**Background**
A small kitchen-automation firm fits out burger restaurants, one customer at a time. It wants a pair of rail-mounted robot arms that serve an existing line of griddles and fryers. One arm turns food with a spatula. The other lifts, dips, shakes and carries fry baskets. Staff must be able to take over at any time.

**Goals**
- Both arms work at once, and each can travel at least 2.8 m along the line at 0.7 m/s or more.
- Each arm carries 7 kg at its flange, tool included. The basket arm handles 2 kg of food.
- The wrist reaches at least 800 mm from the arm's first axis, and works over surfaces 900 mm above the floor.
- A tool at work stays within 2 mm of its place while the other arm moves.
- At a stop or power failure no arm sinks and no basket drops.
- Two people can lift an arm for exchange: 30 kg at most.

**Constraints**
- 50 robots a year. This is a premium product: reliability and hygiene come before cost, but tooling must pay back at this volume.
- The frame is at most 4.5 m long and 2.5 m high, and its feet at most 550 mm deep. It may be bolted to the floor, but not to wall, ceiling or hood.
- The front stays open above 1 m, so that staff can reach the line.
- Everything comes in through a 0.9 m door.
- Heat, steam, grease and daily wiping. No lubricant may drip on food.
- Tools mount to ISO 9409-1-31.5-4-M5. Baskets are 330 x 168 x 138 mm, with a flat handle 20 x 6 mm.
- A separate control cabinet supplies 200 V servo power, 24 V and air at 0.5 to 0.6 MPa.
- Robot safety to ISO 10218.

## Design

## What the arms ask of the rail
The hardest static case is an arm held straight out with 7 kg at the gripper's jaws, about 250 mm beyond the wrist centre. An arm (about 27 kg), its carriage (about 13 kg) and the load make 47 kg on the rail. Held out, the arm tilts its carriage with about 150 Nm.

## Decisions
1. **The rail hangs overhead, with the arms upside down.** A floor rail would put a 300 x 256 mm carriage and an arm in the staff's opening. Overhead, the base faces are 2,000 mm above the floor and below the top beam only a waist bar crosses the front, its top at 905 mm.

2. **A free-standing frame of 304 tube.** Posts are 50 x 75 x 5 mm, and stubs carry the rail behind them. The arms reach out beyond the 490 mm feet, so four M12 anchors guard against tipping. Top beam and waist bar slide on spigots, so the frame enters as two side frames and two bars. Diagonals would stiffen it but close the front, so the controller's gentle ramps keep the sway small.

3. **One 100 x 100 x 5 mm steel beam carries both arms.** With both at mid-span, their weight bends it by 920 N x 3,950³ / (48 x 210,000 x 2.8 million) = 2.0 mm. Standard tube may bow by 0.15%, here 6 mm, so it must be picked or straightened to 3 mm. Milling it true could then still leave 2 mm of its 5 mm wall. Seven milled seats are therefore aligned on a straight master and bedded in epoxy. Two size 20 guides stand on them, 46 mm apart: 150 Nm / 0.046 m = 3.3 kN, shared by two blocks.

4. **Rack and pinion, not a ball screw.** A 25 mm screw 3.8 m long, fixed at both ends, whirls below 500 rpm. At 25 mm lead, 0.7 m/s needs 1,680 rpm. A rack also serves both carriages. Each has a braked 400 W servo, a 7:1 gearbox and a 36 mm pinion: 1.27 Nm x 7 x 0.92 / 0.018 m = 454 N, and 0.8 m/s at 3,000 rpm.

5. **The carriage is a closed ring round the beam.** A cast saddle below, a back plate on the guide blocks and a strap above put J1 almost under the guides. An energy chain lies on its side in a tray behind the top beam. Its 75 mm radius is 7.5 diameters of the thickest cable.

6. **Six axes, because a spatula must roll and a basket must stay level anywhere.** The links are 440 and 420 mm. Strain wave gears with crossed roller bearings keep the joints short. J2, J3 and J5 have a second bearing opposite the gear.

| Axis | Needed, Nm | Rated / peak, Nm | Motor, ratio |
|---|---|---|---|
| J1 | no weight; about 14 kg m² to swing | 117 / 213 | 660 W, 80:1 |
| J2 | 76 for load + 64 for links = 140 | 147 / 233 | 660 W, 100:1 |
| J3 | 46 + 14 = 60 | 75 / 110 | 400 W, 100:1 |
| J4 | 7 kg x 9.81 x 0.25 m + 0.4 for the wrist = 17.6 | 21 / 34 | 200 W, 50:1 |
| J5 | 17.2 for load + 0.4 for the wrist = 17.6 | 18 / 29 | 100 W, 80:1 |
| J6 | 7, for 7 kg 100 mm off axis | 9 / 23 | 100 W, 50:1 |

   The link shares are estimates. J1's bearing takes 313 Nm of tilt against the 150 Nm.

7. **Belts at J3 and J5 only.** At J3, gear and motor in line are 37 + 82 = 119 mm long, and the fork is 104 mm wide inside. At J5 they are 79 mm in 72 mm. Both motors therefore sit back in their links. J2's 104 mm fit in the 124 mm barrel.

8. **Every motor has a spring-applied brake.** J2's holds 2.8 x 100 = 280 Nm, and J5's 0.25 x 80 = 20 Nm.

9. **Cables and air run inside.** The harness passes hollow shafts and trunnions. A hose to the gripper would wind up over J6's ±360°, so two concentric steel tubes carry air through that joint into drilled ways in the adapter.

10. **The basket hangs in sockets, not by friction.** A beveled block clamped to the handle enters a rectangular socket in each jaw. The socket walls carry weight and moment without pushing the jaws open. Only the clamp grips the handle by friction, with four M5 screws: its hold when hot and greasy is to be tested, or a pin set through the handle. The gripper closes by spring, and its valve stays where it stands at a stop.

11. **Drips are caught or kept in.** Joints have lip seals, covers have gaskets, and a stainless trough runs under guides and rack.

## Making, at 50 robots a year
- **Links and saddles:** sand-cast A356, heat treated by the foundry, then milled. Die-casting tools would not pay back at 100 of each. The shapes have at least 1.2° draft, 2 mm stock on machined faces and walls of mostly 5 to 7 mm.
- **Frame:** sawn tube, welded and brushed. Sheet parts are cut by laser and folded where needed.
- **Seats, back plates, straps, fingers and jaws:** milled 6061.
- **Motor cans and shafts, trunnions, tool flanges:** turned.
- **Domed covers:** printed PA12, since their curved shapes would each need a mould.
- **Bought:** gears, stators, rotors, brakes, bearings, belts, guides, rack, rail servos, gripper, chain ends, connectors, safety scanner, lifting stand and basket.

## Assembly and service
1. Weld the side frames, and screw the scanner under the waist bar. On site, slide in both bars, screw them, level and anchor.
2. Bed the seats on the beam. Fit trough, rack and guides, then back plates, saddles and straps.
3. Hang the rail. The stubs' 14 mm holes let it move 3 mm each way.
4. Build the motors on the bench, and each arm from its base outward.
5. Tension belts, draw in the harness and plug it, set zeros with keys and pins, and close the covers.
6. Raise each arm on a lifting stand, bolt it on with four M10 screws, then fit the tools.

In service, an arm comes off at those four screws and its plugs, the basket arm also at its air hose. The stand carries its 27 kg while the screws are out, and reaches in over the waist bar, since the cooking line below leaves no room for legs. It is a bought counterbalanced lift with a hand winch, rated for at least 50 kg at 400 mm before its wheels; the arm asks for 27 kg at about 300 mm. With its tool off, the arm is laid level along the rail and strapped to the lift's padded tray, 1,600 mm above the floor. Two people take it off in front of the bar, at waist height. The trough is wiped whenever the guides are greased.

## Check against the brief
- **Travel:** met, 3.1 m each against 2.8 m. The ranges overlap, but the carriages' middles stay at least 353 mm apart. Both arms can work at once, but how the controller keeps their links apart is still to be worked out.
- **Rail speed:** met, 0.8 m/s. While the other arm's tool is at work, the carriage takes a second to reach 0.7 m/s.
- **Payload 7 kg:** not yet shown; at rated torque J2 has only about 5% left, and J5 about 2%, on estimated links. These must be weighed, and both motors made stronger if they come out heavier.
- **2 kg of food:** met. The hand's main pieces weigh 0.75 + 0.2 + 0.67 + 0.66 + 0.57 = 2.9 kg and the basket with its block 1.2 kg, so about 6.1 kg with food. This holds for a basket that hangs upright. Tipped until it points straight out from the wrist, a full one asks an estimated 19 Nm of J5, over its rated 18, so only for moments.
- **Reach:** met, 911 mm where 800 are asked. With the wrist 200 mm above a 900 mm surface it is still about 695 mm.
- **Tool within 2 mm:** missed when the other carriage uses its full 450 N, and by the sums below also with gentle ramps, which are still to be tested. The frame sways at an estimated 3 to 4 Hz, and at full force the tool moves 3 to 6 mm. While a tool is at work, the controller therefore gives that carriage a full second to reach 0.7 m/s, or to stop. Then 47 kg x 0.7 m/s² = 33 N moves the tool 6 mm x 33 / 450 = 0.4 mm, or 0.9 mm if the sway doubles it. As the carriage travels, the rail's sag under the tool changes by up to 2.0 mm / 2 = 1.0 mm, and the posts lean. The other arm, when it stretches out at mid-span, adds 75 Nm to each, which turns its top by 75,000 x 2,100 / (200,000 x 840,000) = 0.9 mrad, or 0.9 mm at a tool 1 m out. Together these can pass 2 mm, so posts and rail must be made stiffer. How far a fast swing of the other arm moves the tool is to be tested, and decides how fast it may swing meanwhile.
- **Stop without sinking or dropping:** missed if a belt tears, and otherwise to be tested. Brake torque suffices by calculation, and the basket's weight does not push the jaws open, which a spring keeps shut. But at J3 and J5 the brake holds through the belt, so a torn belt would let that joint sink. Both brakes must move to the gears' input shafts, under higher covers, with a sensor that drops them when the belt tears. J5's must also be stronger: 20 Nm is only 5% over the tipped basket's 19. Still to be worked out are the brakes' seats beyond pulley and belt, their wiring, the sensor, and covers that clear the folded arm.
- **Arm under 30 kg:** estimated at 27 kg; to be weighed.
- **Size:** met. 4,000 mm long (limit 4,500), about 2,270 mm high over the chain brackets (2,500), feet 490 mm deep (550).
- **Open front:** met. The waist bar's corner brackets end at 975 mm, below the 1 m line.
- **Staff taking over:** not shown. A stopped arm stays braked over the line, and a way to push it aside without power isn't in the model yet.
- **Door:** met. A side frame is 490 x 395 mm in section, the door 900 mm wide.
- **No drips, kitchen heat, steam, grease and daily wiping:** to be tested.
- **Tool flange and basket handle:** met. The flange has four M5 threads on a 31.5 mm circle, and the clamp takes the 20 x 6 mm handle.
- **ISO 10218:** to be assessed on the installed line. Without a guard, nothing would keep a moving arm off someone who reaches in. A safety scanner under the middle of the waist bar therefore watches the space in front, 770 mm above the floor, and stops both arms first. Its distance is still to be set, by their tested stopping time and by how far a person can reach. The assessment must also show whether anyone can come in from the ends of the line or below the scanner's field.
- **Cost:** not costed. Whether the casting patterns pay back at 100 of each is to be worked out from foundry prices.

The spatula blade is 100 mm wide and 110 mm long, for large patties as well as buns. On a 50 mm blade a 110 mm patty would hang over by 30 mm on each side; here it is 5 mm.

## People beside the arms
The new brakes of J3 and J5, and a way to push a stopped arm aside, are not yet in the model that follows. They and the scanner's distance hold up its release, since they keep people from harm.

design.py (build123d, millimetres) builds the pieces and their assembly, and ends with product, the parts list, where each made piece names the folder of its shop programs. Its other words: bodies: what moves as one, the first standing still; joins: how the copies of a body hold; joints: a tree, each at 0 in the pose drawn; stops: copies that meet at the end of a range; couples: gears, screws, belts and cables; cables: drawn only; order: each copy with the way it comes from, and how far; show: about six seconds of the product at work; stands: false if it is held, hung or bolted down; mounted: what a wall, door or bench holds; yearly: how many are made in a year; spec: the ratings, loads, sizes and flows of such a product; drives: what moves each axis; tools: tool points with their payload; tolerances: datums, sizes and fits that matter, by piece. Part 1 of 5:

FILE: design.py
"""Robot on a rail: two inverted six-axis kitchen arms on one overhead rail."""

import math
from bisect import bisect
from collections import defaultdict, namedtuple
from functools import cache
from itertools import accumulate

from build123d import *
from build123d.topology.shape_core import SkipClean


# ---------------------------------------------------------------- sizes: frame
FRAME_LENGTH, FRAME_HEIGHT = 4000, 2255
POST_WIDTH, TUBE_DEPTH, BAR_SIDE = 50, 75, 50
POST_WALL, STUB_WALL, FOOT_WALL, BEAM_WALL, BAR_WALL = 5, 5, 3, 2, 2
# The frame comes through a door as two side frames and two bars, which are screwed on spigots inside their ends
# A bar slides on with all the spigot's play; its screws then draw one wall tight, and its own brackets are screwed to the post.
SPIGOT_WALL, SPIGOT_PLAY, SPIGOT_END, SPIGOT_LEAD, BEAM_SCREWS, BAR_SCREWS = 4, 6, 15, 20, (25, 95), (85, 145)  # lead: the slant of its end, in degrees
STUB_REACH, SIDE_FOOT_REACH, INNER_FOOT_REACH = 420, 490, 395
ANCHOR_PLATE, ANCHOR_THICK, ANCHOR_HOLE, ANCHOR_INSET, ANCHOR_STUD = (70, 52), 10, 14, 55, 27  # floor fixing, inside each L
JACK_X = 24  # two screws in each anchor plate level the frame before it is grouted
BAR_TOP = 905
CAP_THICK = 2
BRACKET_LEG, BRACKET_THICK, BRACKET_SCREW, BRACKET_HOLE = 70, 5, 45, 10
SCANNER_PLATE, SCANNER_SIZE, SCANNER_SCREWS = (80, 92), (100, 70, 110), [(x, y) for x in (-30, 30) for y in (-38, 38)]  # size: side, height of the case, and over all
POST_X = (FRAME_LENGTH - POST_WIDTH) / 2
BEAM_UNDER = FRAME_HEIGHT - TUBE_DEPTH
TRAY_LENGTH, TRAY_WIDTH, TRAY_BACK, TRAY_LIP, TRAY_THICK, TRAY_Z = 950, 177, 25, 12, 1.2, 2208
SUPPLY_SCREWS, SUPPLY_X, SUPPLY_Y, FRAME_EARTH = [(-49, 0), (49, 0)], 62, 22, (20, 70)

# ---------------------------------------------------------------- sizes: rail
RAIL_SIDE, RAIL_Y, RAIL_Z, RAIL_LENGTH = 100, 200, 2120, 3960
RAIL_WALL, RAIL_CORNER = 5, 6
RAIL_BACK = RAIL_Y + RAIL_SIDE / 2
HANGER_THICK, HANGER_DEPTH, PAD_THICK = 8, 165, BEAM_UNDER - RAIL_Z - RAIL_SIDE // 2
PAD_SPAN, PAD_WIDTH, PAD_SCREWS, PLUG_D = (-52, 118), 46, [(0, -34), (0, 34), (0, 100)], 25
PAD_HOLE, WIDE_WASHER = 14, (8.4, 23, 4)  # the rail finds its place within 3 each way
GUIDE_LENGTH, GUIDE_WIDTH, GUIDE_HEIGHT, GUIDE_PITCH, GUIDE_LEVELS = 3780, 20, 17.5, 60, (-19, 27)  # size 20 profile guide
GUIDE_HOLES = [GUIDE_PITCH * k for k in range(-31, 32)]
GUIDE_HOLE, SEAT_HOLE = 6, 6.6  # round their M5 screws: the size 20 guide's own, and that of seat and bed
BLOCK_LENGTH, BLOCK_WIDTH, BLOCK_HEIGHT, BLOCK_X = 77, 44, 30, 90
BLOCK_HOLES = [(x, y) for x in (-18, 18) for y in (-16, 16)]
# Guides and rack stand on the ledges of milled seats. These are clamped in a row to a straight master, and bedded on the tube in epoxy
SEAT_COUNT, SEAT_SPAN, SEAT_THICK, SEAT_LEDGE, BED_THICK = 7, (-36, 64), 7, (7, 3), 2
SEAT_LENGTH, SEAT_FACE = GUIDE_LENGTH / SEAT_COUNT, RAIL_BACK + BED_THICK + SEAT_THICK
SEAT_PLACES = [SEAT_LENGTH * (k - SEAT_COUNT // 2) for k in range(SEAT_COUNT)]
RACK_SIDE, RACK_FOOT, RACK_MODULE, RACK_PITCH, RACK_SCREW, PINION_TEETH = 15, 51, 1.5, 180, 6, 24
RACK_LINE, RAIL_PINION_D = RACK_FOOT + RACK_SIDE - RACK_MODULE, RACK_MODULE * PINION_TEETH
MAGNET_D, MAGNET_THICK, MAGNET_X, SWITCH_D, SWITCH_LENGTH, SWITCH_GAP = 6, 3, 60, 8, 60, 3  # home and end switch
DRIP_LENGTH, DRIP_WIDTH, DRIP_BACK, DRIP_LIP, DRIP_THICK, DRIP_SCREWS = 950, 34, 13.5, 6, 1, [(x, 9) for x in (50, 475, 900)]
DRIP_PLACES = [DRIP_LENGTH * k for k in range(-2, 2)]
STOP_X, STOP_THICK, STOP_HEIGHT, STOP_EAR, STOP_NOSE = 1950, 50, 88, 15, 22
STOP_SCREWS = [(x, z) for x in (-17, 0, 17) for z in (-36, 36)]
BUFFER_D, BUFFER_LENGTH, BUFFER_STUD = 40, 40, 12  # a carriage brings 19 J at full speed, two head-on 38

# ---------------------------------------------------------------- sizes: carriage (z = 0 at the arm's base face, y = 0 on J1)
ARM_Y, ARM_Z = 250, 2000
SADDLE_TOP, SADDLE_BOTTOM, SADDLE_BRIM, SADDLE_HEIGHT, SADDLE_HALF, LID_THICK = 300, 206, 58, 60, 128, 3
SADDLE_WALL, SADDLE_FLOOR, SADDLE_HOLE, ENTRY_Y = 7, 16, 102, -16
LID_SCREWS, LID_EYE, LID_VENT = [(x, y) for x in (-133, 133) for y in (-114, 114)], (84, 81), (0, RAIL_Y - ARM_Y)  # the beam roofs the vent
FRONT_WIDTH, FRONT_THICK, FRONT_HEIGHT, FRONT_RIB = 200, 21, 192, 24
BACK_Y, BACK_THICK, BACK_WINGS, BACK_STEM, BACK_LUG = SEAT_FACE + BLOCK_HEIGHT - ARM_Y, 20, (135, 178), 57, 100  # wings: left, right
BACK_MID = BACK_Y + BACK_THICK / 2
STEM_SCREWS = [(x, BACK_MID) for x in (-44, -16, 16, 44)]
STRAP_THICK = 10
STRAP_SCREWS = [(x, y) for y in (FRONT_THICK / 2 - SADDLE_HALF, BACK_MID) for x in (-86, 86)]
DRIVE_X, DRIVE_EAR, DRIVE_WEB, DRIVE_Z = 143, 35, 6, RAIL_Z - ARM_Z + RACK_LINE + RAIL_PINION_D / 2
SERVO_SIDE, SERVO_PILOT, SERVO_CIRCLE, SERVO_SHAFT, SERVO_REACH = 60, 40, 52, 14, 35  # size 60 planetary gearbox
KEY_SIDE, KEY_LENGTH, KEY_START, KEY_SUNK, HUB_KEYWAY = 5, 25, 8, 3, 2.3  # DIN 6885 A
SHROUD_D, SHROUD_WALL, SHROUD_GAP, SHROUD_FRONT, SHROUD_LUG, SHROUD_CIRCLE = 66, 2, 3, 1.5, 3, 76  # over the pinion
SERVO_NECK, SERVO_LENGTH, SERVO_PLUG = 50, 190, (-103, 20)
# The energy chain lies on its side, and bends at 7.5 diameters of its thickest cable
CHAIN_SIZE, CHAIN_RADIUS, CHAIN_RUN, CHAIN_LENGTH, CHAIN_START = (19, 50), 75, 11, 1680, 145  # run: from the top beam; length: of both straights; start: the fixed end's middle
CHAIN_END, CHAIN_PLATE, CHAIN_END_SCREWS = 40, 5, [(-12, 0), (12, 0)]
CHAIN_LIFT = 5  # of the moving end over the tray's floor: the rail sags 3 under both arms
CHAIN_Y, CHAIN_Z = TUBE_DEPTH + CHAIN_RUN + 2 * CHAIN_RADIUS - ARM_Y, TRAY_Z + TRAY_THICK + CHAIN_LIFT - ARM_Z
CHAIN_THICK, CHAIN_FOOT, CHAIN_SCREWS, CHAIN_SLIDE = 3, (8, 42), [(-10, 28), (10, 28)], 3  # the bracket's foot: from, to; its slots take up the rail's mounting play
GROMMET_D = 36

# ---------------------------------------------------------------- sizes: arm
# Each link lies along its X, with Z to the arm's left, along J2, J3 and J5.
J2_HEIGHT, J2_OFFSET, UPPER_ARM, J4_OFFSET, FOREARM, WRIST = 330, 50, 440, 35, 420, 80
STOCK, DRAFT, LEAD_IN = 2, 1.2, 0.5
FIT, FLOAT = 0.04, 0.5  # play of a pilot in its seat; room for a second bearing to find its place
BELT_SLIDE, SLIDE_PLAY = 0.7, 0.3  # a belt is tensioned by sliding its motor, so far each way
BEARING_GRIP, RUBBER_GRIP, BARB = 0.01, 0.4, 0.6  # interference of a pressed seat
BEARING_PLAY, SPRING_ROOM = 0.02, 1  # a motor's rear bearing slides in its seat, against a spring
# Each encoder is absolute within one turn of its motor. The joint's zero is found again by a key across two notches (J1, J4, J6),
# or by a pin that takes the place of a trunnion screw (J2, J3, J5)
NOTCH_WIDTH, NOTCH_DEPTH, GAUGE_DEPTH = 4, 1.5, 4
NOTCHES = {1: (73, 91), 4: (-56, -38), 6: (26, 40)}
GASKET, GASKET_SET = 1, 0.85  # rubber, between flat metal faces
FOAM, FOAM_SET, COLLAR = 2, 1.3, {3: 5.6, 4: 6.8}  # closed-cell foam under the shaped covers, whose collars set the squeeze
PROUD, RECESS = 3, 2  # a reducer's output stands proud of its case, and sinks into the next link

BASE_SIDE, BASE_FLANGE, BASE_CORNER, BASE_D, BASE_WALL = 190, 14, 14, 168, 6
BASE_BOLTS = [(x, y) for x in (-78, 78) for y in (-78, 78)]  # 190 mm arm base, four M10
BASE_DOWELS, SPOT_FACE = [(86, -52), (86, 52)], 18.5
BOX_X, BOX_WIDTH, BOX_HEIGHT = -98, 120, 149
NECK_RIB, NECK_RIB_X = 26, -90  # from the connector box to the shoulder: its width, and its face
REAR_COVER, REAR_WINDOW, REAR_Z = (112, 132), (84, 96), 80
SIDE_COVER, SIDE_WINDOW, SIDE_Y, SIDE_Z = (78, 100), (54, 72), 73, 77
FLAT_COVER, FLAT_EDGE, WINDOW_CORNER = 3, 6, 11
BASE_MOUTH, PLATE_D, PLATE_THICK, PLATE_SINK, PLATE_CIRCLE = 128, 148, 3, 7, 138
ENTRY_FLANGE, ENTRY_HOOD, ENTRY_WINDOW, ENTRY_LEVEL, ENTRY_PITCH = (80, 44), (58, 36, 48), (50, 28), 36, 12
ENTRY_SCREWS = [(x, y) for x in (-35, 35) for y in (-12, 12)]
SOCKET_SIZE, POWER_PLUG, MOTOR_PLUG, ENCODER_PLUG = (36, 52, 14), (32, 19, 13), (25, 10, 8), (20, 10, 5)  # plug and socket, mated
BUS_D, STUB_D, AIR_D, JAW_AIR_D, VALVE_LEAD_D = 3.5, 2.5, 4, 3, 3
PLATE_SCREWS, VENT_AT, BASE_EARTH = 6, (10, -40), (46, -16)
BATTERY_HUMP, BATTERY_COVER_ROWS = (56, 90), [(0, 0), (8, 0.8), (12, 2.5), (14, 6)]  # height, inset
BATTERY_D, BATTERY_HEIGHT, BATTERY_SCREWS, INSERT = 18, 54, [(-15, 0), (15, 0)], (4, 5)  # insert: diameter, length
BOARD_Y, BOARD_SIZE, BOARD_HOLES, BOARD_THICK, BOARD_RISE = 36, (34, 62), [(0, -26), (0, 26)], 1.6, 8
BASE_PLUGS = {"cabinet": (-12.5, -5), "arm": (12.5, -25), "wrist": (12.5, -12.5), "valve": (12.5, -1), "battery": (-12.5, 19), "encoders": (12.5, 12)}
J1_SEAT, WELL_FLOOR, BASE_CEILING, DECK = 140, 128, 116, 16
J1_STOP_R, J1_STOP_WIDTH = 67, 10  # a screw head under the shoulder meets a rib of the base, 1.5 degrees past each end of J1's range

J1_FACE = 170
# Rows: place along the link, back edge, belly edge, half width, fullness.
SHOULDER_ROWS = [(164, -82, 82, 82, 2), (186, -87, 88, 91, 2.3), (215, -82, 92, 99, 3), (250, -60, 100, 104, 4), (295, -29, 112, 107, 4.6), (394, -12, 116, 107, 4.6)]
CHEEK_R, CHEEK_IN, CHEEK_OUT, CHEEK_WEB, SHOULDER_WALL = 64, 63, 108, 10, 6
SLOT_FLOOR, SLOT_R, SLOT_RAMP = 228, 26, 46
LUG_D, LUG_X, LUG_Y, LUG_Z = 15, 184, 40, 96
CHEEK_PAD, CABLE_HOLE = 86, 26
CAP_D, CAP_DEPTH, SMALL_CAP_D = 80, 6, 47
CHEEK_CAP_FLOOR, CHEEK_CAP_PLAY, CHEEK_RIM = 100, 0.3, 3  # from the middle; round the cap; of the pad round the cheek cover
CHEEK_COVER = (44, 36, 40)  # radius at J2, radius at its lower end, distance between them
CHEEK_TILT = 20

BARREL_R, BARREL_HALF, ARM_WALL = 64, 62, 5
UPPER_ROWS = [(0, -62, 62, 60, 6), (70, -59, 57, 60, 5.5), (140, -54, 50, 60, 5), (190, -53, 51, 71, 5.5), (230, -55, 54, 88, 6), (268, -57, 56, 99, 6), (350, -57, 48, 100, 6), (420, -57, 56, 100, 6), (497, -57, 57, 100, 6)]
FORK_R, FORK_IN, FORK_OUT, FORK_ROOT, FORK_ROOT_R = 57, 52, 75, 308, 110
FOLD_ANGLE, FOLD_GAP = 20, 15  # the forearm's closest fold, and how far its side passes inside J3
J3_BELT = 177  # centres of the 474 mm belt
ARM_COVER_R, ARM_COVER_BELLY = 54, 400
ARM_COVER_ROWS = [(0, 0), (7, 0.8), (14, 3.5), (20, 8.5), (24, 15), (26, 22)]  # height, inset
COVER_WALL = 2.5
ARM_COVER_LIP = (5.5, 2)  # width and height of the rim that presses the gasket

ELBOW_ROWS = [(-40, -80, 38, 51, 7), (-15, -84, 47, 53, 7), (12, -85, 48, 53, 6.5), (52, -85, 32, 52, 5.5), (93, -84, 13, 49, 4.5)]
ELBOW_REAR, ELBOW_HALF, ELBOW_WEB, J4_FACE = -36, 50, 7, 92
ELBOW_COVER_ROWS = [(-56, -75, 33, 49, 7), (ELBOW_REAR - FOAM_SET, -80, 38, 50, 7)]
ELBOW_SPOT, FOREARM_SPOT, WRIST_SPOT = 54, 46, 33.5  # spot faces under the output screws
ELBOW_SCREWS = [(y, z) for y in (-67, 25) for z in (-39, 39)]

FOREARM_ROWS = [(86, -49, 49, 49, 4.5), (130, -49, 49, 50, 5.5), (178, -49, 49, 50.5, 7), (240, -48, 48, 54, 7), (464, -45, 45, 54, 7)]
PRONG_R, PRONG_IN, PRONG_OUT, PRONG_ROOT, FOREARM_STEP, FOREARM_WEB, FOREARM_HOLE = 44, 36, 45, 342, 176, 8, 27
J5_BELT, PRONG_LAND = 129, 6  # centres of the 330 mm belt; what stays as cast at the root of the milled prongs
FOREARM_RIM, FOREARM_HUMP = (44, 41, 4), (30, 39, 218)  # half heights at both ends; thickness, or where the hump's first round lies
FOREARM_COVER_ROWS = [(0, 0), (9, 0.5), (16, 2.5), (20, 6.5), (22, 12)]
FOREARM_SCREWS = [(x, side * y) for x, y in ((185, 36), (300, 37.5), (372, 31)) for side in (-1, 1)]
FOREARM_WINDOW = (200, 326, 46)
FOREARM_PAD = (275, 26, 38, 56)  # under the forearm: its place, length, half width, and its face from the axis
VALVE_X, VALVE_SCREWS = 228, [(216, 0), (240, 0)]

WRIST_ROWS = [(-37, -37, 37, 40, 5), (6, -37, 37, 40, 5), (28, -36, 36, 37, 3), (46, -34, 34, 34, 2), (74, -34, 34, 34, 2)]
WRIST_R, WRIST_HALF, WRIST_WEB, J5_FACE, J6_FACE = 37, 35, 4, 30, 73
FLANGE_D, FLANGE_NOSE, FLANGE_PILOT, FLANGE_CIRCLE, FLANGE_STEP, TOOL_PIN = 64, 40, 20, 31.5, 4, (5, 12)  # ISO 9409-1-31.5-4-M5

# ---------------------------------------------------------------- sizes: drives, all
BEARINGS = {"6801": (12, 21, 5, 14.9), "6803": (17, 26, 5, 19.9), "6805": (25, 37, 7, 28.8), "6807": (35, 47, 7, 38.8), "6809": (45, 58, 7, 49.2)}  # bore, outside, width, inner ring
# front: how far behind the flange the iron begins; stack: the iron; coil: the end winding on each side of it; floor: the can's wall behind that.
# At rated torque the large stack, which holds the arm out for long, works at 15 kPa of shear in its air gap, the others at 24 to 26. Motors of one frame share shield, brake and encoder.
Motor = namedtuple("Motor", "name frame flange circle count screw lip can stator bore front stack coil coil_bore floor seat bearing hollow nose brake brake_length posts post_screw board lead lead_r")
LARGE = Motor("Large", "Large", 112, 104, 12, 4, 6, 92, 85, 64, 9, 22, 5, 65, 4, 28, "6805", 21, 15, 88, 13, 50, 3, 62, 4.5, 38)
MEDIUM = Motor("Medium", "Medium", 80, 74, 8, 3, 5, 66, 60, 36, 18.5, 14, 6, 37, 9, 28, "6805", 21, 16, 64, 15, 50, 3, 62, 4, 27)
LONG = MEDIUM._replace(name="Long", stack=26)
SMALL = Motor("Small", "Small", 60, 54, 6, 3, 4, 46, 42, 25, 10, 14, 5, 27, 7, 14, "6801", 9, 15, 42, 9, 33, 2.5, 42, 3.5, 18)
POST_HEIGHT, SHAFT_FLAT, SLOT_X, OUTLET_LENGTH, EARTH_X, TAG_REACH, TAG_THICK = 5, 0.7, 7, 4, 7, 5, 0.8
COIL_INSET, COIL_GAP, SHIELD_THICK, SHIELD_WALL, ROTOR_RIM, ROTOR_WEB = 2, 1, 3, 2.5, 5, 3
SNAP_RINGS = {37: (37.8, 1.3, 1.2, 2.3), 21: (21.7, 1.1, 1, 1.75)}  # series SB, by the bore: groove's diameter and width, ring's thickness and breadth
FACE_CORD, FACE_GROOVE = 1, 0.75  # an O-ring between two faces, and the depth that it lies in
SHAFT_SEALS, TUBE_SEALS, SEAL_NOSE = {25: (33, 4), 12: (18, 3)}, {20: (26, 4), 8: (12, 3)}, 2.5  # by their bore: outside, width
BOARD_BORE, BOARD_PLUG = {62: 23, 42: 14}, {62: (-17.5, 12), 42: (-12, 7.5)}
# Short-cup strain wave units, at the catalogue's lengths; each holds its whole gear set (22, 17 and 12.5 long in sizes 32, 25 and 17) behind a crossed
# roller bearing. J4 has a hollow long-cup unit. A belt-driven one has a tail beyond its flange, and its input shaft in two sealed ball bearings.
Reducer = namedtuple("Reducer", "name ratio d circle count screw length lip tail nose out out_circle out_count out_screw out_length dowel bore motor input tilt grams")
GEAR_32 = Reducer("Waist 32", 80, 112, 104, 12, 4, 43, 14, 0, 95, 80, 60, 8, 6, 18, 6, 20, LARGE, None, 313, (875, 690, 360))
GEAR_32_SLOW = GEAR_32._replace(name="Shoulder 32", ratio=100, bore=0)
GEAR_25 = Reducer("Size 25", 100, 85, 79, 12, 3, 37, 5, 5, 72, 60, 44, 8, 5, 14, 4, 0, LONG, "6803", 156, (405, 265, 270))
GEAR_17 = Reducer("Size 17", 50, 80, 74, 8, 3, 32.5, 12, 0, 66, 52, 38, 6, 4, 11, 4, 20, MEDIUM, None, 124, (540, 165, 55))
GEAR_17_FLAT = Reducer("Flat 17", 80, 70, 64, 6, 3, 26.5, 5, 6.5, 56, 42, 27, 8, 3, 8, 3, 0, SMALL, "6801", 64, (275, 75, 80))
GEAR_17_SLIM = Reducer("Flange 17", 50, 60, 54, 6, 3, 26.5, 9, 0, 47, 40, FLANGE_CIRCLE, 4, 3, 10, 4, 8, SMALL, None, 64, (125, 100, 58))
CASE_SCREW = {GEAR_32: 30, GEAR_32_SLOW: 30, GEAR_25: 12, GEAR_17: 25, GEAR_17_FLAT: 12, GEAR_17_SLIM: 20}
FLANGE_SPREAD = 20  # the tool flange's four screws stand in pairs, so many degrees to each side of the line square to its dowel
GUARD_WALL, GUARD_GROUND, GUARD_SPAN = {20: 1, 8: 0.5}, 0.2, {20: (-109, 4), 8: (-87, 7)}  # stock tubes, what grinding takes off their diameter, their ends
# The gripper's air passes J6 in two rigid tubes, one inside the other: through the air tube to open the jaws, and round it, in the guard tube, to shut them.
AIR_TUBE, AIR_WALL, AIR_SPAN, TUBE_NOSE = 4, 0.5, (-94, 15), (0.2, 0.8)  # nose: the taper that leads a tube into its O-ring, a side and along
UNION_D, UNION_FLAT, UNION_LENGTH, UNION_LEGS, UNION_ARM, UNION_RECESS = 16, 7, 20.5, 3.5, 5.5, (27, 2)  # recess: between its feet, diameter and depth
UNION_GROOVE, UNION_ROOMS, UNION_PORTS = (3.5, 5.5), (11.5, 18.5), (10, 17)  # along it: its O-ring, the ends of the outer and the inner way, and their ports
FITTING_D, FITTING_RISE, FITTING_LENGTH, FITTING_THREAD, FITTING_WAY, PORT_THREAD = 6, 5.5, 11, 3, 1.4, 4
Trunnion = namedtuple("Trunnion", "name bearing length bore flange circle count screw lip")
J2_TRUNNION = Trunnion("Shoulder", "6807", CHEEK_IN + CHEEK_WEB - BARREL_HALF, 27, 65, 56, 4, 4, 4)
J3_TRUNNION = Trunnion("Elbow", "6809", FORK_OUT - ELBOW_HALF, 37, 78, 68, 4, 4, 4)
J5_TRUNNION = Trunnion("Wrist", "6805", PRONG_OUT - WRIST_HALF, 19, 52, 45, 4, 3, 3)
Pulley = namedtuple("Pulley", "name teeth pitch bore width screw flange")
ELBOW_PULLEY, WRIST_PULLEY = Pulley("Elbow", 40, 3, 25, 9, 4, 0.5), Pulley("Wrist", 24, 3, 12, 6, 3, 0.5)
# The gear's pulley has no flanges, so that a slack belt slides off it.
ELBOW_GEAR_PULLEY, WRIST_GEAR_PULLEY = ELBOW_PULLEY._replace(name="Elbow gear", bore=17, flange=0), WRIST_PULLEY._replace(name="Wrist gear", flange=0)

# ---------------------------------------------------------------- sizes: tools (z = 0 on the tool flange)
ADAPTER_D, ADAPTER_HEIGHT, PILOT_LENGTH, ADAPTER_DISH = 120, 32, 6, (104, 68, 14)  # dish: round the flange, outside, inside, depth
# The adapter plugs on J6's two air tubes, and feeds the ports in the gripper's base through the wedge, without a hose. Grooves: diameter, from, to
OUTER_BORE, OUTER_GROOVE, OUTER_RING, GALLERY = 8, (10.2, -4.5, -2.5), (7.5, 1.5), (14, 0.5, 3.15)
INNER_BORE, INNER_GROOVE, INNER_RING, INNER_END, INNER_LEAD = 4.1, (5.6, 4.6, 5.9), (4, 1), 10, 0.3
AIR_WAY, AIR_PORTS, PORT_SEAT, PORT_DEPTH = 3.2, [(0, 0), (0, -7)], 6.2, 6
# The wedge sets the hand at a slant to the flange. Its height counts on J6's axis, from the floor of its pocket in the adapter.
WEDGE_SIZE, WEDGE_CORNER, WEDGE_HEIGHT, WEDGE_ANGLE = (62, 58), 7, 22, 25
WEDGE_SINK, WEDGE_PLAY, WEDGE_WEB, WEDGE_THREAD = 2, 0.2, 4, 10  # web: under the flange's screws
WEDGE_Z, HAND_LEAN = ADAPTER_HEIGHT - WEDGE_SINK, 16  # lean: of the hand against the basket's upright handle
GRIPPER_SIZE, GRIPPER_SCREWS = (62, 76, 48), [(x, y) for x in (-24, 24) for y in (-20, 20)]
GUIDEWAY, GRIPPER_SEAT = (88, 52, 15), 36  # the part of the gripper that its slides run in; where its screws' heads bear
GRIPPER_HOLES, GRIPPER_HOLE_DEPTH = [(8, 14, 23), (4, 22, 12), (4, -22, 21)], 4  # in each long face, for centring sleeve and pins: diameter, x, z
SWITCH_SLOTS, SWITCH_SLOT, PISTON_CAP = (-31, 31), 4, (24, 5, 14)  # in each end face; the cap on the back: diameter, height, z
JAW_STROKE, SLIDE_LENGTH, SLIDE_PROUD, SLIDE_SCREWS = 20, 22, 2, [(7, 0), (17.5, 0)]
PINION_D, RACK_WIDTH, RACK_SPAN, RACK_Z = 12, 7, (-24, 8), (26, 34)
FINGER_Z = GRIPPER_SIZE[2] + SLIDE_PROUD
FINGER_WIDTH, FINGER_HEIGHT, FINGER_SCREWS = 48, 60, [(50, -13), (50, 13)]
FINGER_OUTLINE = [(1.5, 0), (48, 0), (48, 24), (66, 32), (66, FINGER_HEIGHT), (28, FINGER_HEIGHT), (28, 36), (20, 30), (1.5, 30)]
JAW_Z, JAW_WIDTH, JAW_HEIGHT, JAW_OUT, JAW_TIP = FINGER_Z + FINGER_HEIGHT, 50, 38, 68, 6
JAW_PLAY, JAW_MOUTH, JAW_RELIEF = 0.2, 2.5, 7.8  # of the socket: play, lead-in and corner holes
DIAMOND, DIAMOND_WAIST, DIAMOND_WIDTH, DIAMOND_HEIGHT = 20, 13, 30, 18  # from its middle to each nose, and to where the eight slopes begin
DIAMOND_STEM, DIAMOND_NECK, DIAMOND_FOOT = 4, 28, (50, 46, 80)  # foot: width, from, to
DIAMOND_Z = JAW_Z + JAW_HEIGHT / 2
CLAMP_SCREWS, CLAMP_THICK = [(x, z) for x in (-18, 18) for z in (54, 72)], 8
HANDLE_WIDTH, HANDLE_THICK, BASKET_SIZE, BASKET_DROP, BASKET_TILT, MESH = 20, 6, (168, 330, 138), 123, 3, 12
HOLDER_D, HOLDER_LENGTH, HOLDER_NOSE, HOLDER_TIP, HOLDER_SEAT, HOLDER_SCREWS = 50, 58, 22, 84, 3, [(0, 66), (0, 76)]
BLADE_THICK, BLADE_NECK, BLADE_SIZE, BLADE_BEND, BLADE_RADIUS = 2, 26, (100, 110), 15, 8
BLADE_START, BLADE_KNEE, BLADE_FLARE, BLADE_BEVEL, BLADE_LAND = HOLDER_LENGTH + 3, HOLDER_TIP + 4, (8, 40), 15, 0.3

POSES = {"left": (-298, -2, -57, -26, 0, 3, 0), "right": (982, 0, -69, -66, 0, 78, 0)}
RANGES = [(-170, 170), (-100, 145), (-70, 213), (-190, 190), (-125, 125), (-360, 360)]

PITCH = {2.5: 0.45, 3: 0.5, 4: 0.7, 5: 0.8, 6: 1, 8: 1.25, 10: 1.5, 12: 1.75}
CLEAR = {2.5: 2.9, 3: 3.4, 4: 4.5, 5: 5.5, 6: 6.6, 8: 9, 10: 11}
HEAD = {2.5: 4.5, 3: 5.5, 4: 7, 5: 8.5, 6: 10, 8: 13, 10: 16}
COUNTERBORE = {3: 6.2, 4: 7.8, 5: 9.5, 6: 10.8, 8: 14}
CENTRE = [(0, 0)]
XY = Plane.XY


def along_x(x, y=0):
    return Plane((x, y, 0), x_dir=(0, 1, 0), z_dir=(1, 0, 0))


def left_face(x, z, y=0):
    return Plane((x, y, z), x_dir=(1, 0, 0), z_dir=(0, 0, 1))


def right_face(x, z, y=0):
    return Plane((x, y, z), x_dir=(1, 0, 0), z_dir=(0, 0, -1))


# Where each reducer's output face lies: in the link that holds its case, and in the link on its output.
J1_CASE, J1_OUTPUT = XY.offset(J1_FACE), along_x(J1_FACE)
J2_CASE, J2_OUTPUT = XY.offset(CHEEK_IN), left_face(J2_HEIGHT, CHEEK_IN, J2_OFFSET)
J3_CASE, J3_OUTPUT = right_face(UPPER_ARM, ELBOW_HALF - RECESS), right_face(0, ELBOW_HALF - RECESS)
J4_CASE, J4_OUTPUT = along_x(J4_FACE, -J4_OFFSET), along_x(J4_FACE)
J5_CASE, J5_OUTPUT = right_face(FOREARM, J5_FACE), right_face(0, J5_FACE)
J6_CASE = along_x(J6_FACE)
J3_MOTOR = left_face(UPPER_ARM - J3_BELT, FORK_OUT + LONG.lip)
J5_MOTOR = left_face(FOREARM - J5_BELT, PRONG_OUT + SMALL.lip)
J2_PIN = right_face(J2_HEIGHT, -CHEEK_IN - CHEEK_WEB, J2_OFFSET)
J3_PIN, J5_PIN = right_face(UPPER_ARM, -FORK_OUT), right_face(FOREARM, -PRONG_OUT)
REAR_FACE = Plane((BOX_X, 0, REAR_Z), x_dir=(0, -1, 0), z_dir=(-1, 0, 0))
SIDE_FACE = Plane((0, SIDE_Y, SIDE_Z), x_dir=(-1, 0, 0), z_dir=(0, 1, 0))
BASE_FACE = right_face(0, 0)
CHEEK_FACE = right_face(J2_HEIGHT, -CHEEK_OUT, J2_OFFSET).rotated((0, 0, CHEEK_TILT))
ELBOW_FACE = along_x(ELBOW_REAR)


# ---------------------------------------------------------------- lofted skins
def section(x, y0, y1, z0, z1, n, mid, slope, side):
    """The outline across X at x: y0 to y1 wide at height mid, z0 to z1 high. n: 2 an ellipse, 3 full, 6 nearly square; (above, below) if they differ. Both halves lean in from mid by slope, the draft."""
    y, half, edges = (y0 + y1) / 2, (y1 - y0) / 2, []
    for high, power in zip((z1 - mid, z0 - mid), n if isinstance(n, tuple) else (n, n)):
        if abs(high) < 1e-6:
            edges.append(Edge.make_line((x, y1, mid), (x, y0, mid)))
            continue
        lean = min(slope * abs(high), 0.6 * half)
        turns = [k * math.pi / 400 for k in range(401)]
        rise = [abs(math.sin(t)) ** (2 / power) if 0 < k < 400 else 0 for k, t in enumerate(turns)]
        fine = [Vector(x, y + (half - lean * r) * math.copysign(abs(math.cos(t)) ** (2 / power), math.cos(t)), mid + high * r) for t, r in zip(turns, rise)]
        run = [0, *accumulate((b - a).length for a, b in zip(fine, fine[1:]))]
        spots = [(bisect(run, s := run[-1] * k / 12) - 1, s) for k in range(1, 12)]
        points = [fine[0], *(fine[i] + (fine[i + 1] - fine[i]) * ((s - run[i]) / (run[i + 1] - run[i])) for i, s in spots), fine[-1]]
        ways = [Vector(0, -lean, way * high).normalized() * (run[-1] / 12) for way in (1, -1)]
        edges.append(Edge.make_spline(points, ways, parameters=list(range(13)), scale=False))
    return Wire([edges[side < 0], Edge.make_line((x, y0, mid), (x, y1, mid))] if side else edges)


def rounded(s, depth, how):
    """Rows that close the end s over depth: a "dome", a barrel about "y" or "z" (which narrows at its tip, for draft), or "flat" with an edge of that radius."""
    x, y0, y1, z0, z1, n, mid = s
    y, out = (y0 + y1) / 2, []
    for f in (0.12, 0.2, 0.3, 0.4, 0.5, 0.6, 0.7, 0.8, 0.87, 0.93, 0.97, 0.99, 1):
        fy, fz = {"dome": (f, f), "y": (1, f), "z": (f, 1 - (1 - f) ** 4 * 1.3), "flat": (1, 1)}[how]
        edge = abs(depth) * (1 - f) * (how == "flat")
        out.append((x + depth * (1 - math.sqrt(1 - f * f)), y + (y0 - y) * fy + edge, y + (y1 - y) * fy - edge, mid + (z0 - mid) * fz + edge, mid + (z1 - mid) * fz - edge, n, mid))
    return out


def even(rows):
    """Rows at even steps, on curves that pass through the given ones and never overshoot them: a loft through uneven sections bulges."""
    flat = [(*r[:5], *(r[5] if isinstance(r[5], tuple) else (r[5], r[5])), r[6]) for r in rows]
    steps = [math.hypot(b[0] - a[0], max(abs(v - u) for u, v in zip(a[1:5], b[1:5]))) for a, b in zip(flat, flat[1:])]
    rates = [[(v - u) / h for u, v in zip(a, b)] for a, b, h in zip(flat, flat[1:], steps)]
    slopes = [rates[0], *([2 * p * q / (p + q) if p * q > 0 else 0 for p, q in zip(a, b)] for a, b in zip(rates, rates[1:])), rates[-1]]
    out, count = [], min(max(round(sum(steps) / 15), 20), 40)
    for i in range(count):
        s, k = i * sum(steps) / (count - 1), 0
        while k < len(steps) - 1 and s > steps[k]:
            s, k = s - steps[k], k + 1
        t, h = s / steps[k], steps[k]
        r = [(1 + 2 * t) * (1 - t) ** 2 * a + t * (1 - t) ** 2 * h * p + t * t * (3 - 2 * t) * b + t * t * (t - 1) * h * q for a, b, p, q in zip(flat[k], flat[k + 1], slopes[k], slopes[k + 1])]
        out.append((*r[:5], (r[5], r[6]), r[7]))
    return out


def laid(rows, wall, start, end, past):
    rows = [(*r[:5], r[5] if len(r) > 5 else 2.5, r[6] if len(r) > 6 else (r[3] + r[4]) / 2) for r in rows]
    if wall:
        slope = lambda k, i: (rows[min(k + 1, len(rows) - 1)][i] - rows[max(k - 1, 0)][i]) / (rows[min(k + 1, len(rows) - 1)][0] - rows[max(k - 1, 0)][0])
        rows = [(r[0], *(r[i] + wall * math.hypot(1, slope(k, i)) * (1 if i % 2 else -1) for i in range(1, 5)), *r[5:]) for k, r in enumerate(rows)]
    for way, how in ((1, start), (-1, end)):
        first, rest = (rows[0], rows[1:]) if way > 0 else (rows[-1], rows[-2::-1])
        first = (first[0] + way * (wall if how else -past * bool(wall)), *first[1:])
        rows = ((rounded(first, way * max(how[0] - wall, 1), how[1]) if how else [first]) + rest)[::way]
    return even(rows)


def body(rows, wall=0.0, start=None, end=None, side=0, past=1.0, draft=1.5, at=Plane.XY):
    """A smooth solid along X through rows (x, y0, y1, z0, z1, n, mid); n and mid may be left off; mid = z0 (a flat bottom) is for solid bodies with square or dome ends only.
    start, end: (depth, "dome", "y", "z" or "flat") closes that end inside the first or last x, round or with an edge radius, and the next row lies further in than depth; None cuts it square and leaves it open.
    With wall: the room inside, which runs past an open end. side: 1 or -1 gives only what lies above or below mid; a room then reaches 1 past it, so that a half shell is the one less the other. at: where X, Y and Z lie."""
    rows = [(*r[:6], r[6] - side * bool(wall)) for r in laid(rows, wall, start, end, past)]
    near = [(rows[max(k - 1, 0)], rows[min(k + 1, len(rows) - 1)]) for k in range(len(rows))]
    steep = [min(math.hypot(1, max(abs(b[1] - a[1]), abs(b[2] - a[2])) / (b[0] - a[0])), 4) for a, b in near]
    return Solid.make_loft([at * section(*r, math.tan(math.radians(draft)) * s, side) for r, s in zip(rows, steep)])


def skin(rows, wall=0, start=None, end=None):
    """A link's outer body, or with a wall the room in it; it parts at Z = 0."""
    return body([(x, y0, y1, -half, half, n, 0) for x, y0, y1, half, n in rows], wall, start, end, draft=3 if max(row[4] for row in rows) > 6 else 1.5)


# ---------------------------------------------------------------- features, for use inside a BuildPart
def circle_of(d, count, start=0):
    return [(d / 2 * math.cos(a), d / 2 * math.sin(a)) for a in (math.radians(start + 360 * k / count) for k in range(count))]


def corners(size, edge):
    return [(x * (size[0] / 2 - edge), y * (size[1] / 2 - edge)) for x in (-1, 1) for y in (-1, 1)]


def chamfered(points):
    """A closed outline; a third number chamfers that corner."""
    out = []
    for before, point, after in zip(points[-1:] + points[:-1], points, points[1:] + points[:1]):
        if len(point) == 2:
            out.append(tuple(point))
            continue
        for other in (before, after):
            share = point[2] / math.dist(point[:2], other[:2])
            out.append((point[0] + (other[0] - point[0]) * share, point[1] + (other[1] - point[1]) * share))
    return out


def turn(outline, on=XY, at=CENTRE, mode=Mode.ADD):
    """Revolves an outline of (diameter, z) about the plane's normal, at each place."""
    points = chamfered([(p[0] / 2, *p[1:]) for p in outline])
    solid = Solid.revolve(Face(Wire.make_polygon([(r, 0, z) for r, z in points])), 360, Axis.Z)
    add([solid.moved(on.location * Pos(x, y)) for x, y in at], mode=mode)


def boss(on, d, z0, z1, at=CENTRE, end_d=None, mode=Mode.ADD):
    turn([(0, z0), (d, z0), (end_d or d, z1), (0, z1)], on, at, mode)


def hole(on, d, z0, z1, at=CENTRE):
    boss(on, d, z0, z1, at, mode=Mode.SUBTRACT)


def seat(on, d, mouth, floor, at=CENTRE):
    """A fitting bore with a lead-in at its mouth."""
    way = math.copysign(LEAD_IN, floor - mouth)
    turn([(0, mouth - way), (d + 4 * LEAD_IN, mouth - way), (d, mouth + way), (d, floor), (0, floor)], on, at, Mode.SUBTRACT)


def tapped(on, size, mouth, end, at, pitches=3):
    """A blind thread, with the core hole that the tap needs beyond it."""
    core, floor = round(size - PITCH[size], 1), end + math.copysign(pitches * PITCH[size], end - mouth)
    turn([(0, mouth), (size, mouth), (size, end), (core, end), (core, floor), (0, floor)], on, at, Mode.SUBTRACT)


def counterbored(on, size, mouth, bearing, end, at):
    turn([(0, mouth), (COUNTERBORE[size], mouth), (COUNTERBORE[size], bearing), (CLEAR[size], bearing), (CLEAR[size], end), (0, end)], on, at, Mode.SUBTRACT)


def block(x, y, z, mode=Mode.ADD):
    with Locations((sum(x) / 2, sum(y) / 2, sum(z) / 2)):
        Box(abs(x[1] - x[0]), abs(y[1] - y[0]), abs(z[1] - z[0]), mode=mode)


def keep(x=(-900, 900), y=(-900, 900), z=(-900, 900)):
    block(x, y, z, Mode.INTERSECT)


def remove(x=(-900, 900), y=(-900, 900), z=(-900, 900)):
    block(x, y, z, Mode.SUBTRACT)


def oblong(width, height, r, on=XY, z=0):
    with BuildSketch(on.offset(z)) as sketch:
        RectangleRounded(width, height, r)
    return sketch.sketch.face()


def two_rounds(x0, r0, x1, r1, on=XY, z=0, belly=None):
    """The outline round two circles on X; with a belly radius, equal circles joined by a hollow arc on the +Y side."""
    lean = (r0 - r1) / (x1 - x0)
    below = above = Vector(lean, math.sqrt(1 - lean**2))
    a, b = Vector(x0, 0), Vector(x1, 0)
    flip = lambda v, x=1, y=1: Vector(x * v.X, y * v.Y)
    if belly:
        centre = Vector((x0 + x1) / 2, math.sqrt((belly + r0) ** 2 - ((x1 - x0) / 2) ** 2))
        above = (centre - a).normalized()
    p, q = a + above * r0, b + flip(above, -1 if belly else 1) * r1
    s, t = b + flip(below, y=-1) * r1, a + flip(below, y=-1) * r0
    upper = Edge.make_three_point_arc(p, centre - Vector(0, belly), q) if belly else Edge.make_line(p, q)
    edges = [upper, Edge.make_three_point_arc(q, (x1 + r1, 0), s), Edge.make_line(s, t), Edge.make_three_point_arc(t, (x0 - r0, 0), p)]
    return Face(Wire(edges)).moved(on.offset(z).location)


def prism(face, on, length, mode=Mode.ADD):
    extrude(face, length, dir=on.z_dir, mode=mode)


def case_holes(r):
    return circle_of(r.circle, r.count, 180 / r.count)


def output_holes(r):
    if r is GEAR_17_SLIM:
        return [hole for side in (-1, 1) for hole in circle_of(r.out_circle, 2, 90 + side * FLANGE_SPREAD)]
    return circle_of(r.out_circle, r.out_count, 180 / r.out_count)


def output_dowels(r):
    """One beside the pilot. J2's output slides in sideways and has no pilot: it has a round pin and a diamond pin."""
    return circle_of(r.out_circle, 2 if r is GEAR_32_SLOW else 1)


def slide_screws(m):
    """Where a motor that drives a belt is screwed down, through slots."""
    y = round(math.sqrt((m.circle / 2) ** 2 - SLOT_X**2), 1)
    return [(x * SLOT_X, side * y) for x in (-1, 1) for side in (-1, 1)]


def slide_outline(d, on=XY, z=0):
    """A slot along X, in which a round of that diameter slides to tension its belt."""
    return two_rounds(-BELT_SLIDE, d / 2, BELT_SLIDE, d / 2, on, z)


def pin_holes(t):
    return circle_of(t.circle, t.count, 45)


def shelf(r):
    """Where a coaxial motor's flange bears, from the reducer's output face."""
    return -r.length - r.motor.lip


def seat_top(r):
    """The front of the reducer's flange. A sunk pilot begins here: above it the bore is wider, for the tools."""
    return r.tail + r.lip - r.length


def relief(r):
    return r.circle + 11.5


def drive_seat(on, r, mouth, depth, sunk=False):
    """The pilot of a coaxial reducer and its motor, the way for the can, and the threads."""
    if sunk:
        hole(on, relief(r), mouth, seat_top(r))
    seat(on, r.d + FIT, seat_top(r) if sunk else mouth, shelf(r))
    hole(on, r.motor.can + 1, shelf(r), shelf(r) - depth)
    tapped(on, r.screw, shelf(r), seat_top(r) - CASE_SCREW[r] - 2 * PITCH[r.screw], case_holes(r))


def output_seat(on, r, web, recess=RECESS):
    """The pilot on a reducer's output, with the holes of its screws and dowels."""
    if recess:
        seat(on, r.out + FIT, -recess, 0)
    hole(on, CLEAR[r.out_screw], 0, web, output_holes(r))
    hole(on, r.dowel + 0.02, 0, web, output_dowels(r))


def wall_threads(on, size, face, wall, at):
    """Blind in a thick wall, through a thin one."""
    if abs(wall) > 14:
        tapped(on, size, face, face + math.copysign(10, wall), at)
    else:
        hole(on, size, face, face + wall + math.copysign(1, wall), at)


def belt_seat(on, r, wall, motor_on):
    """The seats of a belt-driven reducer and its motor in a fork's left side."""
    face, m = seat_top(r), r.motor
    seat(on, r.nose + FIT, face, face + wall + 1)
    wall_threads(on, r.screw, face, wall, case_holes(r))
    prism(slide_outline(m.can + SLIDE_PLAY, motor_on, -m.lip), motor_on, -max(wall, 12), Mode.SUBTRACT)
    wall_threads(motor_on, m.screw, -m.lip, -wall, slide_screws(m))


def pin_seat(on, t, wall):
    """The pilot and threads of a trunnion; its bearing passes through."""
    seat(on, BEARINGS[t.bearing][1] + 1 + FIT, 0, -wall - 1)
    wall_threads(on, t.screw, 0, -wall, pin_holes(t))
    hole(on, round(t.screw - PITCH[t.screw], 1), 0, -wall - 1, pin_holes(t)[:1])


def bearing_seat(on, t, wall, quarter=0):
    """With the hole for the mastering pin; quarter: how many right angles the link stands turned at its joint's zero."""
    _, outside, width, _ = BEARINGS[t.bearing]
    seat(on, outside - BEARING_GRIP, 0, -width)
    hole(on, outside - 3, -width, -wall)
    hole(on, round(t.screw - PITCH[t.screw] + 0.1, 1), 0, -GAUGE_DEPTH, [pin_holes(t)[quarter]])


def notch_outline(axis, on, z):
    near, far = NOTCHES[axis]
    return oblong(far - near, NOTCH_WIDTH, 1.6, Plane(on.location * Pos((near + far) / 2, 0)), z)


def notch(axis, on, z, into):
    prism(notch_outline(axis, on, z), on, into * NOTCH_DEPTH, Mode.SUBTRACT)

# ---------------------------------------------------------------- the arm's castings: outer body with stock, cored room with prints, machining
PRINT = 20  # how far a core stands out of its casting
SLOPE = math.tan(math.radians(DRAFT))


def core_print(on, d, z0, z1):
    """A round arm of a core, for a bore of that finished size."""
    boss(on, d - 2 * STOCK, z0, z1, end_d=d - 2 * STOCK - 2 * SLOPE * abs(z1 - z0))


def draft_ends(rows, start=True, end=True):
    """Gives a link's square ends their draft, within the machining stock."""
    x0, x1 = rows[0][0] + (0.01 if start else -20), rows[-1][0] - (0.01 if end else -20)
    extrude(oblong(x1 - x0, 400, 1, left_face((x0 + x1) / 2, 0)), 130, both=True, taper=DRAFT, mode=Mode.INTERSECT)


@cache
def base_outside():
    top = J1_FACE - PROUD + STOCK
    with BuildPart() as part:
        extrude(oblong(BASE_SIDE, BASE_SIDE, BASE_CORNER, z=-STOCK), BASE_FLANGE + STOCK, taper=DRAFT)
        boss(XY, BASE_D + 2, 0, top, end_d=BASE_D + 2 - 2 * SLOPE * top)
        extrude(oblong(70, BOX_WIDTH + 2, 6, left_face(BOX_X - 2 * STOCK + 35, -STOCK)), BOX_HEIGHT + STOCK, taper=DRAFT)
        extrude(oblong(12, NECK_RIB, 3, left_face(NECK_RIB_X + 6, BOX_HEIGHT - 1)), top + 1 - BOX_HEIGHT, taper=DRAFT)
        well = BASE_D - 3 * BASE_WALL
        turn([(0, top), (well + 2, top), (well, WELL_FLOOR), (GEAR_32.d + 14, WELL_FLOOR), (GEAR_32.d + 12, J1_SEAT), (0, J1_SEAT)], mode=Mode.SUBTRACT)
        extrude(oblong(22, J1_STOP_WIDTH + 1.5, 3, left_face(-J1_STOP_R - 3, WELL_FLOOR - 1)), top + 1 - WELL_FLOOR, taper=DRAFT)
    return part.part


@cache
def base_room():
    deck = J1_FACE + shelf(GEAR_32)
    with BuildPart() as part:
        extrude(oblong(60, BOX_WIDTH - 2 * BASE_WALL - 4, 6, left_face(BOX_X + 7 + 30, BASE_FLANGE)), BOX_HEIGHT - BASE_FLANGE - BASE_WALL - 1)
        hole(XY, BASE_D - 6, BASE_CEILING, BOX_HEIGHT)
        hole(REAR_FACE, 15, 0, -13, corners(REAR_COVER, FLAT_EDGE))
        boss(XY, BASE_D - 2 * BASE_WALL, BASE_FLANGE, BASE_CEILING, end_d=BASE_D - 2 * BASE_WALL - 4)
        hole(XY, GEAR_32.d + 8, deck - DECK, BASE_CEILING)
        remove(y=(SIDE_Y - 8, BASE_D))
        hole(SIDE_FACE, 14, 0, -13, corners(SIDE_COVER, FLAT_EDGE))
        core_print(XY, BASE_MOUTH, BASE_FLANGE + 1, -PRINT)
        core_print(XY, LARGE.can + 1, deck - DECK - 1, J1_SEAT + PRINT)
    return part.part


def side_flat():
    return oblong(SIDE_COVER[0] + 30, SIDE_COVER[1] + 2, WINDOW_CORNER, SIDE_FACE)


def window(on, size, cover, depth):
    prism(oblong(*size, WINDOW_CORNER, on, 1), on, -depth - 1, Mode.SUBTRACT)
    tapped(on, 4, 0, -8, corners(cover, FLAT_EDGE))


@cache
def make_base():
    with BuildPart() as part:
        add(base_outside())
        add(base_room(), mode=Mode.SUBTRACT)
        keep(x=(BOX_X, BASE_SIDE), z=(0, J1_FACE - PROUD))
        drive_seat(J1_CASE, GEAR_32, J1_SEAT - J1_FACE, DECK + 2)
        notch(1, J1_CASE, -PROUD, -1)
        hole(BASE_FACE, PLATE_D + 1, 0, -PLATE_SINK)
        hole(BASE_FACE, BASE_MOUTH, 0, -BASE_FLANGE - 1)
        hole(BASE_FACE, 4, 0, -BASE_FLANGE - 1, circle_of(PLATE_CIRCLE, PLATE_SCREWS))
        hole(XY, CLEAR[10], 0, BASE_FLANGE, BASE_BOLTS)
        hole(XY, SPOT_FACE, BASE_FLANGE - 1, BASE_FLANGE + 1, BASE_BOLTS)
        hole(XY, 8.02, 0, BASE_FLANGE, BASE_DOWELS)
        prism(side_flat(), SIDE_FACE, 20, Mode.SUBTRACT)
        window(SIDE_FACE, SIDE_WINDOW, SIDE_COVER, 10)
        window(REAR_FACE, REAR_WINDOW, REAR_COVER, 9)
    return part.part


def yoke_slot(grow):
    """The room between the shoulder's cheeks, with a ramp in front for the upper arm's lowest pose."""
    half, floor = CHEEK_IN + grow, SLOT_FLOOR - grow
    trough = lambda y, x: oblong(300, 2 * half, SLOT_R + grow, Plane((x + 150, y, 0), x_dir=(1, 0, 0), z_dir=(0, 1, 0)))
    with BuildPart() as part:
        loft([trough(-120, floor), trough(SLOT_RAMP - grow, floor), trough(SLOT_RAMP + 44 - grow, floor - 62), trough(140, floor - 62)], ruled=True)
    return part.part


@cache
def shoulder_skin():
    return skin(SHOULDER_ROWS, end=(CHEEK_R, "z"))


@cache
def shoulder_outside():
    """The left cheek stays as cast; the right one has a pad for its cover."""
    with BuildPart() as part:
        add(shoulder_skin())
        draft_ends(SHOULDER_ROWS, end=False)
        loft([cheek_outline(-CHEEK_RIM - 1, -16), cheek_outline(-CHEEK_RIM, STOCK)])
        for side in (1, -1):
            turn([(0, 60 * side), (LUG_D + 2, 60 * side), (LUG_D, LUG_Z * side, 2), (0, LUG_Z * side)], at=[(LUG_X, -LUG_Y), (LUG_X, LUG_Y)])
    return part.part


@cache
def shoulder_slot():
    with BuildPart() as part:
        add(yoke_slot(1.5))
        hole(J2_OUTPUT, CHEEK_PAD, -STOCK, 3)
    return part.part


@cache
def shoulder_room():
    with BuildPart() as part:
        add(skin(SHOULDER_ROWS, SHOULDER_WALL, end=(CHEEK_R, "z")))
        add(yoke_slot(8), mode=Mode.SUBTRACT)
        keep(x=(J1_FACE + 8, 900), z=(8 - CHEEK_OUT, 900))
        prism(cheek_outline(1, -20), CHEEK_FACE, 13)
        hole(XY, CAP_D + 6, CHEEK_CAP_FLOOR - 3, CHEEK_OUT, [(J2_HEIGHT, J2_OFFSET)])
        hole(J1_OUTPUT, CAP_D - 4, 0, CHEEK_WEB + STOCK)
        hole(J1_OUTPUT, 14, 0, CHEEK_WEB + 7, [(J1_STOP_R, 0)])
        hole(J1_OUTPUT, CAP_D + 8, SLOT_FLOOR - J1_FACE - CAP_DEPTH - 5, SLOT_FLOOR - J1_FACE)
        hole(J2_OUTPUT, CAP_D - 4, 0, CHEEK_WEB + STOCK)
        hole(J2_PIN, J2_TRUNNION.flange + 3, -CHEEK_WEB, STOCK)
        core_print(J2_OUTPUT, CAP_D, 20, CHEEK_OUT - CHEEK_IN + PRINT)
        core_print(J1_OUTPUT, CAP_D, 30, SLOT_FLOOR - J1_FACE - 1.5)
        extrude(cheek_outline(12, -15), 15 + PRINT, dir=CHEEK_FACE.z_dir, taper=DRAFT)
    return part.part


def cheek_outline(inset, z=0, on=CHEEK_FACE):
    top, low, span = CHEEK_COVER
    return two_rounds(-span, low - inset, 0, top - inset, on, z)


CHEEK_SCREWS = circle_of(2 * CHEEK_COVER[0] - 10, 6)[1::4] + [(x - CHEEK_COVER[2], y) for x, y in circle_of(2 * CHEEK_COVER[1] - 10, 3)[1:]]


@cache
def make_shoulder():
    with BuildPart() as part:
        add(shoulder_outside())
        add(shoulder_slot(), mode=Mode.SUBTRACT)
        add(shoulder_room(), mode=Mode.SUBTRACT)
        keep(x=(J1_FACE - RECESS, 900), z=(-CHEEK_OUT, 900))
        output_seat(J1_OUTPUT, GEAR_32, CHEEK_WEB)
        hole(J1_OUTPUT, CABLE_HOLE, 0, CHEEK_WEB)
        tapped(J1_OUTPUT, 6, -RECESS, CHEEK_WEB, [(J1_STOP_R, 0)])
        notch(1, J1_OUTPUT, -RECESS, 1)
        hole(J1_OUTPUT, CAP_D - 3, CHEEK_WEB, SLOT_FLOOR - J1_FACE)
        seat(J1_OUTPUT, CAP_D, SLOT_FLOOR - J1_FACE - 1.5, SLOT_FLOOR - J1_FACE - 1.5 - CAP_DEPTH)
        remove(x=(J2_HEIGHT - 50, 900), z=(0, CHEEK_IN))
        output_seat(J2_OUTPUT, GEAR_32_SLOW, CHEEK_WEB, recess=0)
        hole(J2_OUTPUT, CAP_D - 3, CHEEK_WEB, CHEEK_OUT)
        hole(J2_OUTPUT, CAP_D, CHEEK_CAP_FLOOR - CHEEK_IN, CHEEK_OUT)
        hole(J2_PIN, J2_TRUNNION.flange + 1, 0, CHEEK_OUT)
        pin_seat(J2_PIN, J2_TRUNNION, CHEEK_WEB)
        hole(CHEEK_FACE, 3, 0, -9, CHEEK_SCREWS)
    return part.part


def arm_cover_outline(inset, z=0, on=XY):
    return two_rounds(UPPER_ARM - J3_BELT, ARM_COVER_R - inset, UPPER_ARM, ARM_COVER_R - inset, on, z, ARM_COVER_BELLY + inset)


ARM_SCREW_R = ARM_COVER_R - 6
ARM_SCREW_ANGLES = [(x, a) for x, angles in ((UPPER_ARM, (-85, -10, 75)), (UPPER_ARM - J3_BELT, (-100, 110))) for a in angles]
ARM_SCREWS = [(x + ARM_SCREW_R * math.cos(math.radians(a)), ARM_SCREW_R * math.sin(math.radians(a))) for x, a in ARM_SCREW_ANGLES]


@cache
def upper_arm_outside():
    half = BARREL_HALF + STOCK
    with BuildPart() as part:
        add(skin(UPPER_ROWS, end=(FORK_R, "z")))
        keep(z=(-FORK_OUT - STOCK, FORK_OUT + STOCK))
        turn([(0, -half), (2 * (BARREL_R - SLOPE * half), -half), (2 * BARREL_R, 0), (2 * (BARREL_R - SLOPE * half), half), (0, half)])
        for on in (left_face(352, FORK_OUT + STOCK), right_face(352, -FORK_OUT - STOCK)):
            loft([oblong(70, 60, 14, on), oblong(64, 54, 11, on, FORK_IN + 7 - FORK_OUT - STOCK)], mode=Mode.SUBTRACT)
    return part.part


def fork_slot(grow):
    """The room between the upper arm's prongs, with a ramp that the folded forearm lies in."""
    fold = math.radians(FOLD_ANGLE)
    with BuildPart() as part:
        block((FORK_ROOT - 40, UPPER_ARM + 85), (-85, 85), (-FORK_IN - grow, FORK_IN + grow))
        hole(left_face(FORK_ROOT - FORK_ROOT_R, 0), 2 * (FORK_ROOT_R - grow), -FORK_OUT, FORK_OUT)
        ramp = lambda x: (x, (UPPER_ARM - x) * math.tan(fold) - (FOLD_GAP + grow) / math.cos(fold))
        with BuildSketch():
            Polygon(ramp(200), ramp(FORK_ROOT + 10), (FORK_ROOT + 10, 85), (200, 85), align=None)
        extrude(amount=FORK_IN + grow, both=True)
    return part.part


@cache
def upper_arm_slot():
    with BuildPart() as part:
        add(fork_slot(0))
        core_print(left_face(UPPER_ARM, 0), GEAR_25.nose, FORK_IN - 1, FORK_OUT + PRINT)
        core_print(right_face(UPPER_ARM, 0), BEARINGS[J3_TRUNNION.bearing][1], FORK_IN - 1, FORK_OUT + PRINT)
    return part.part
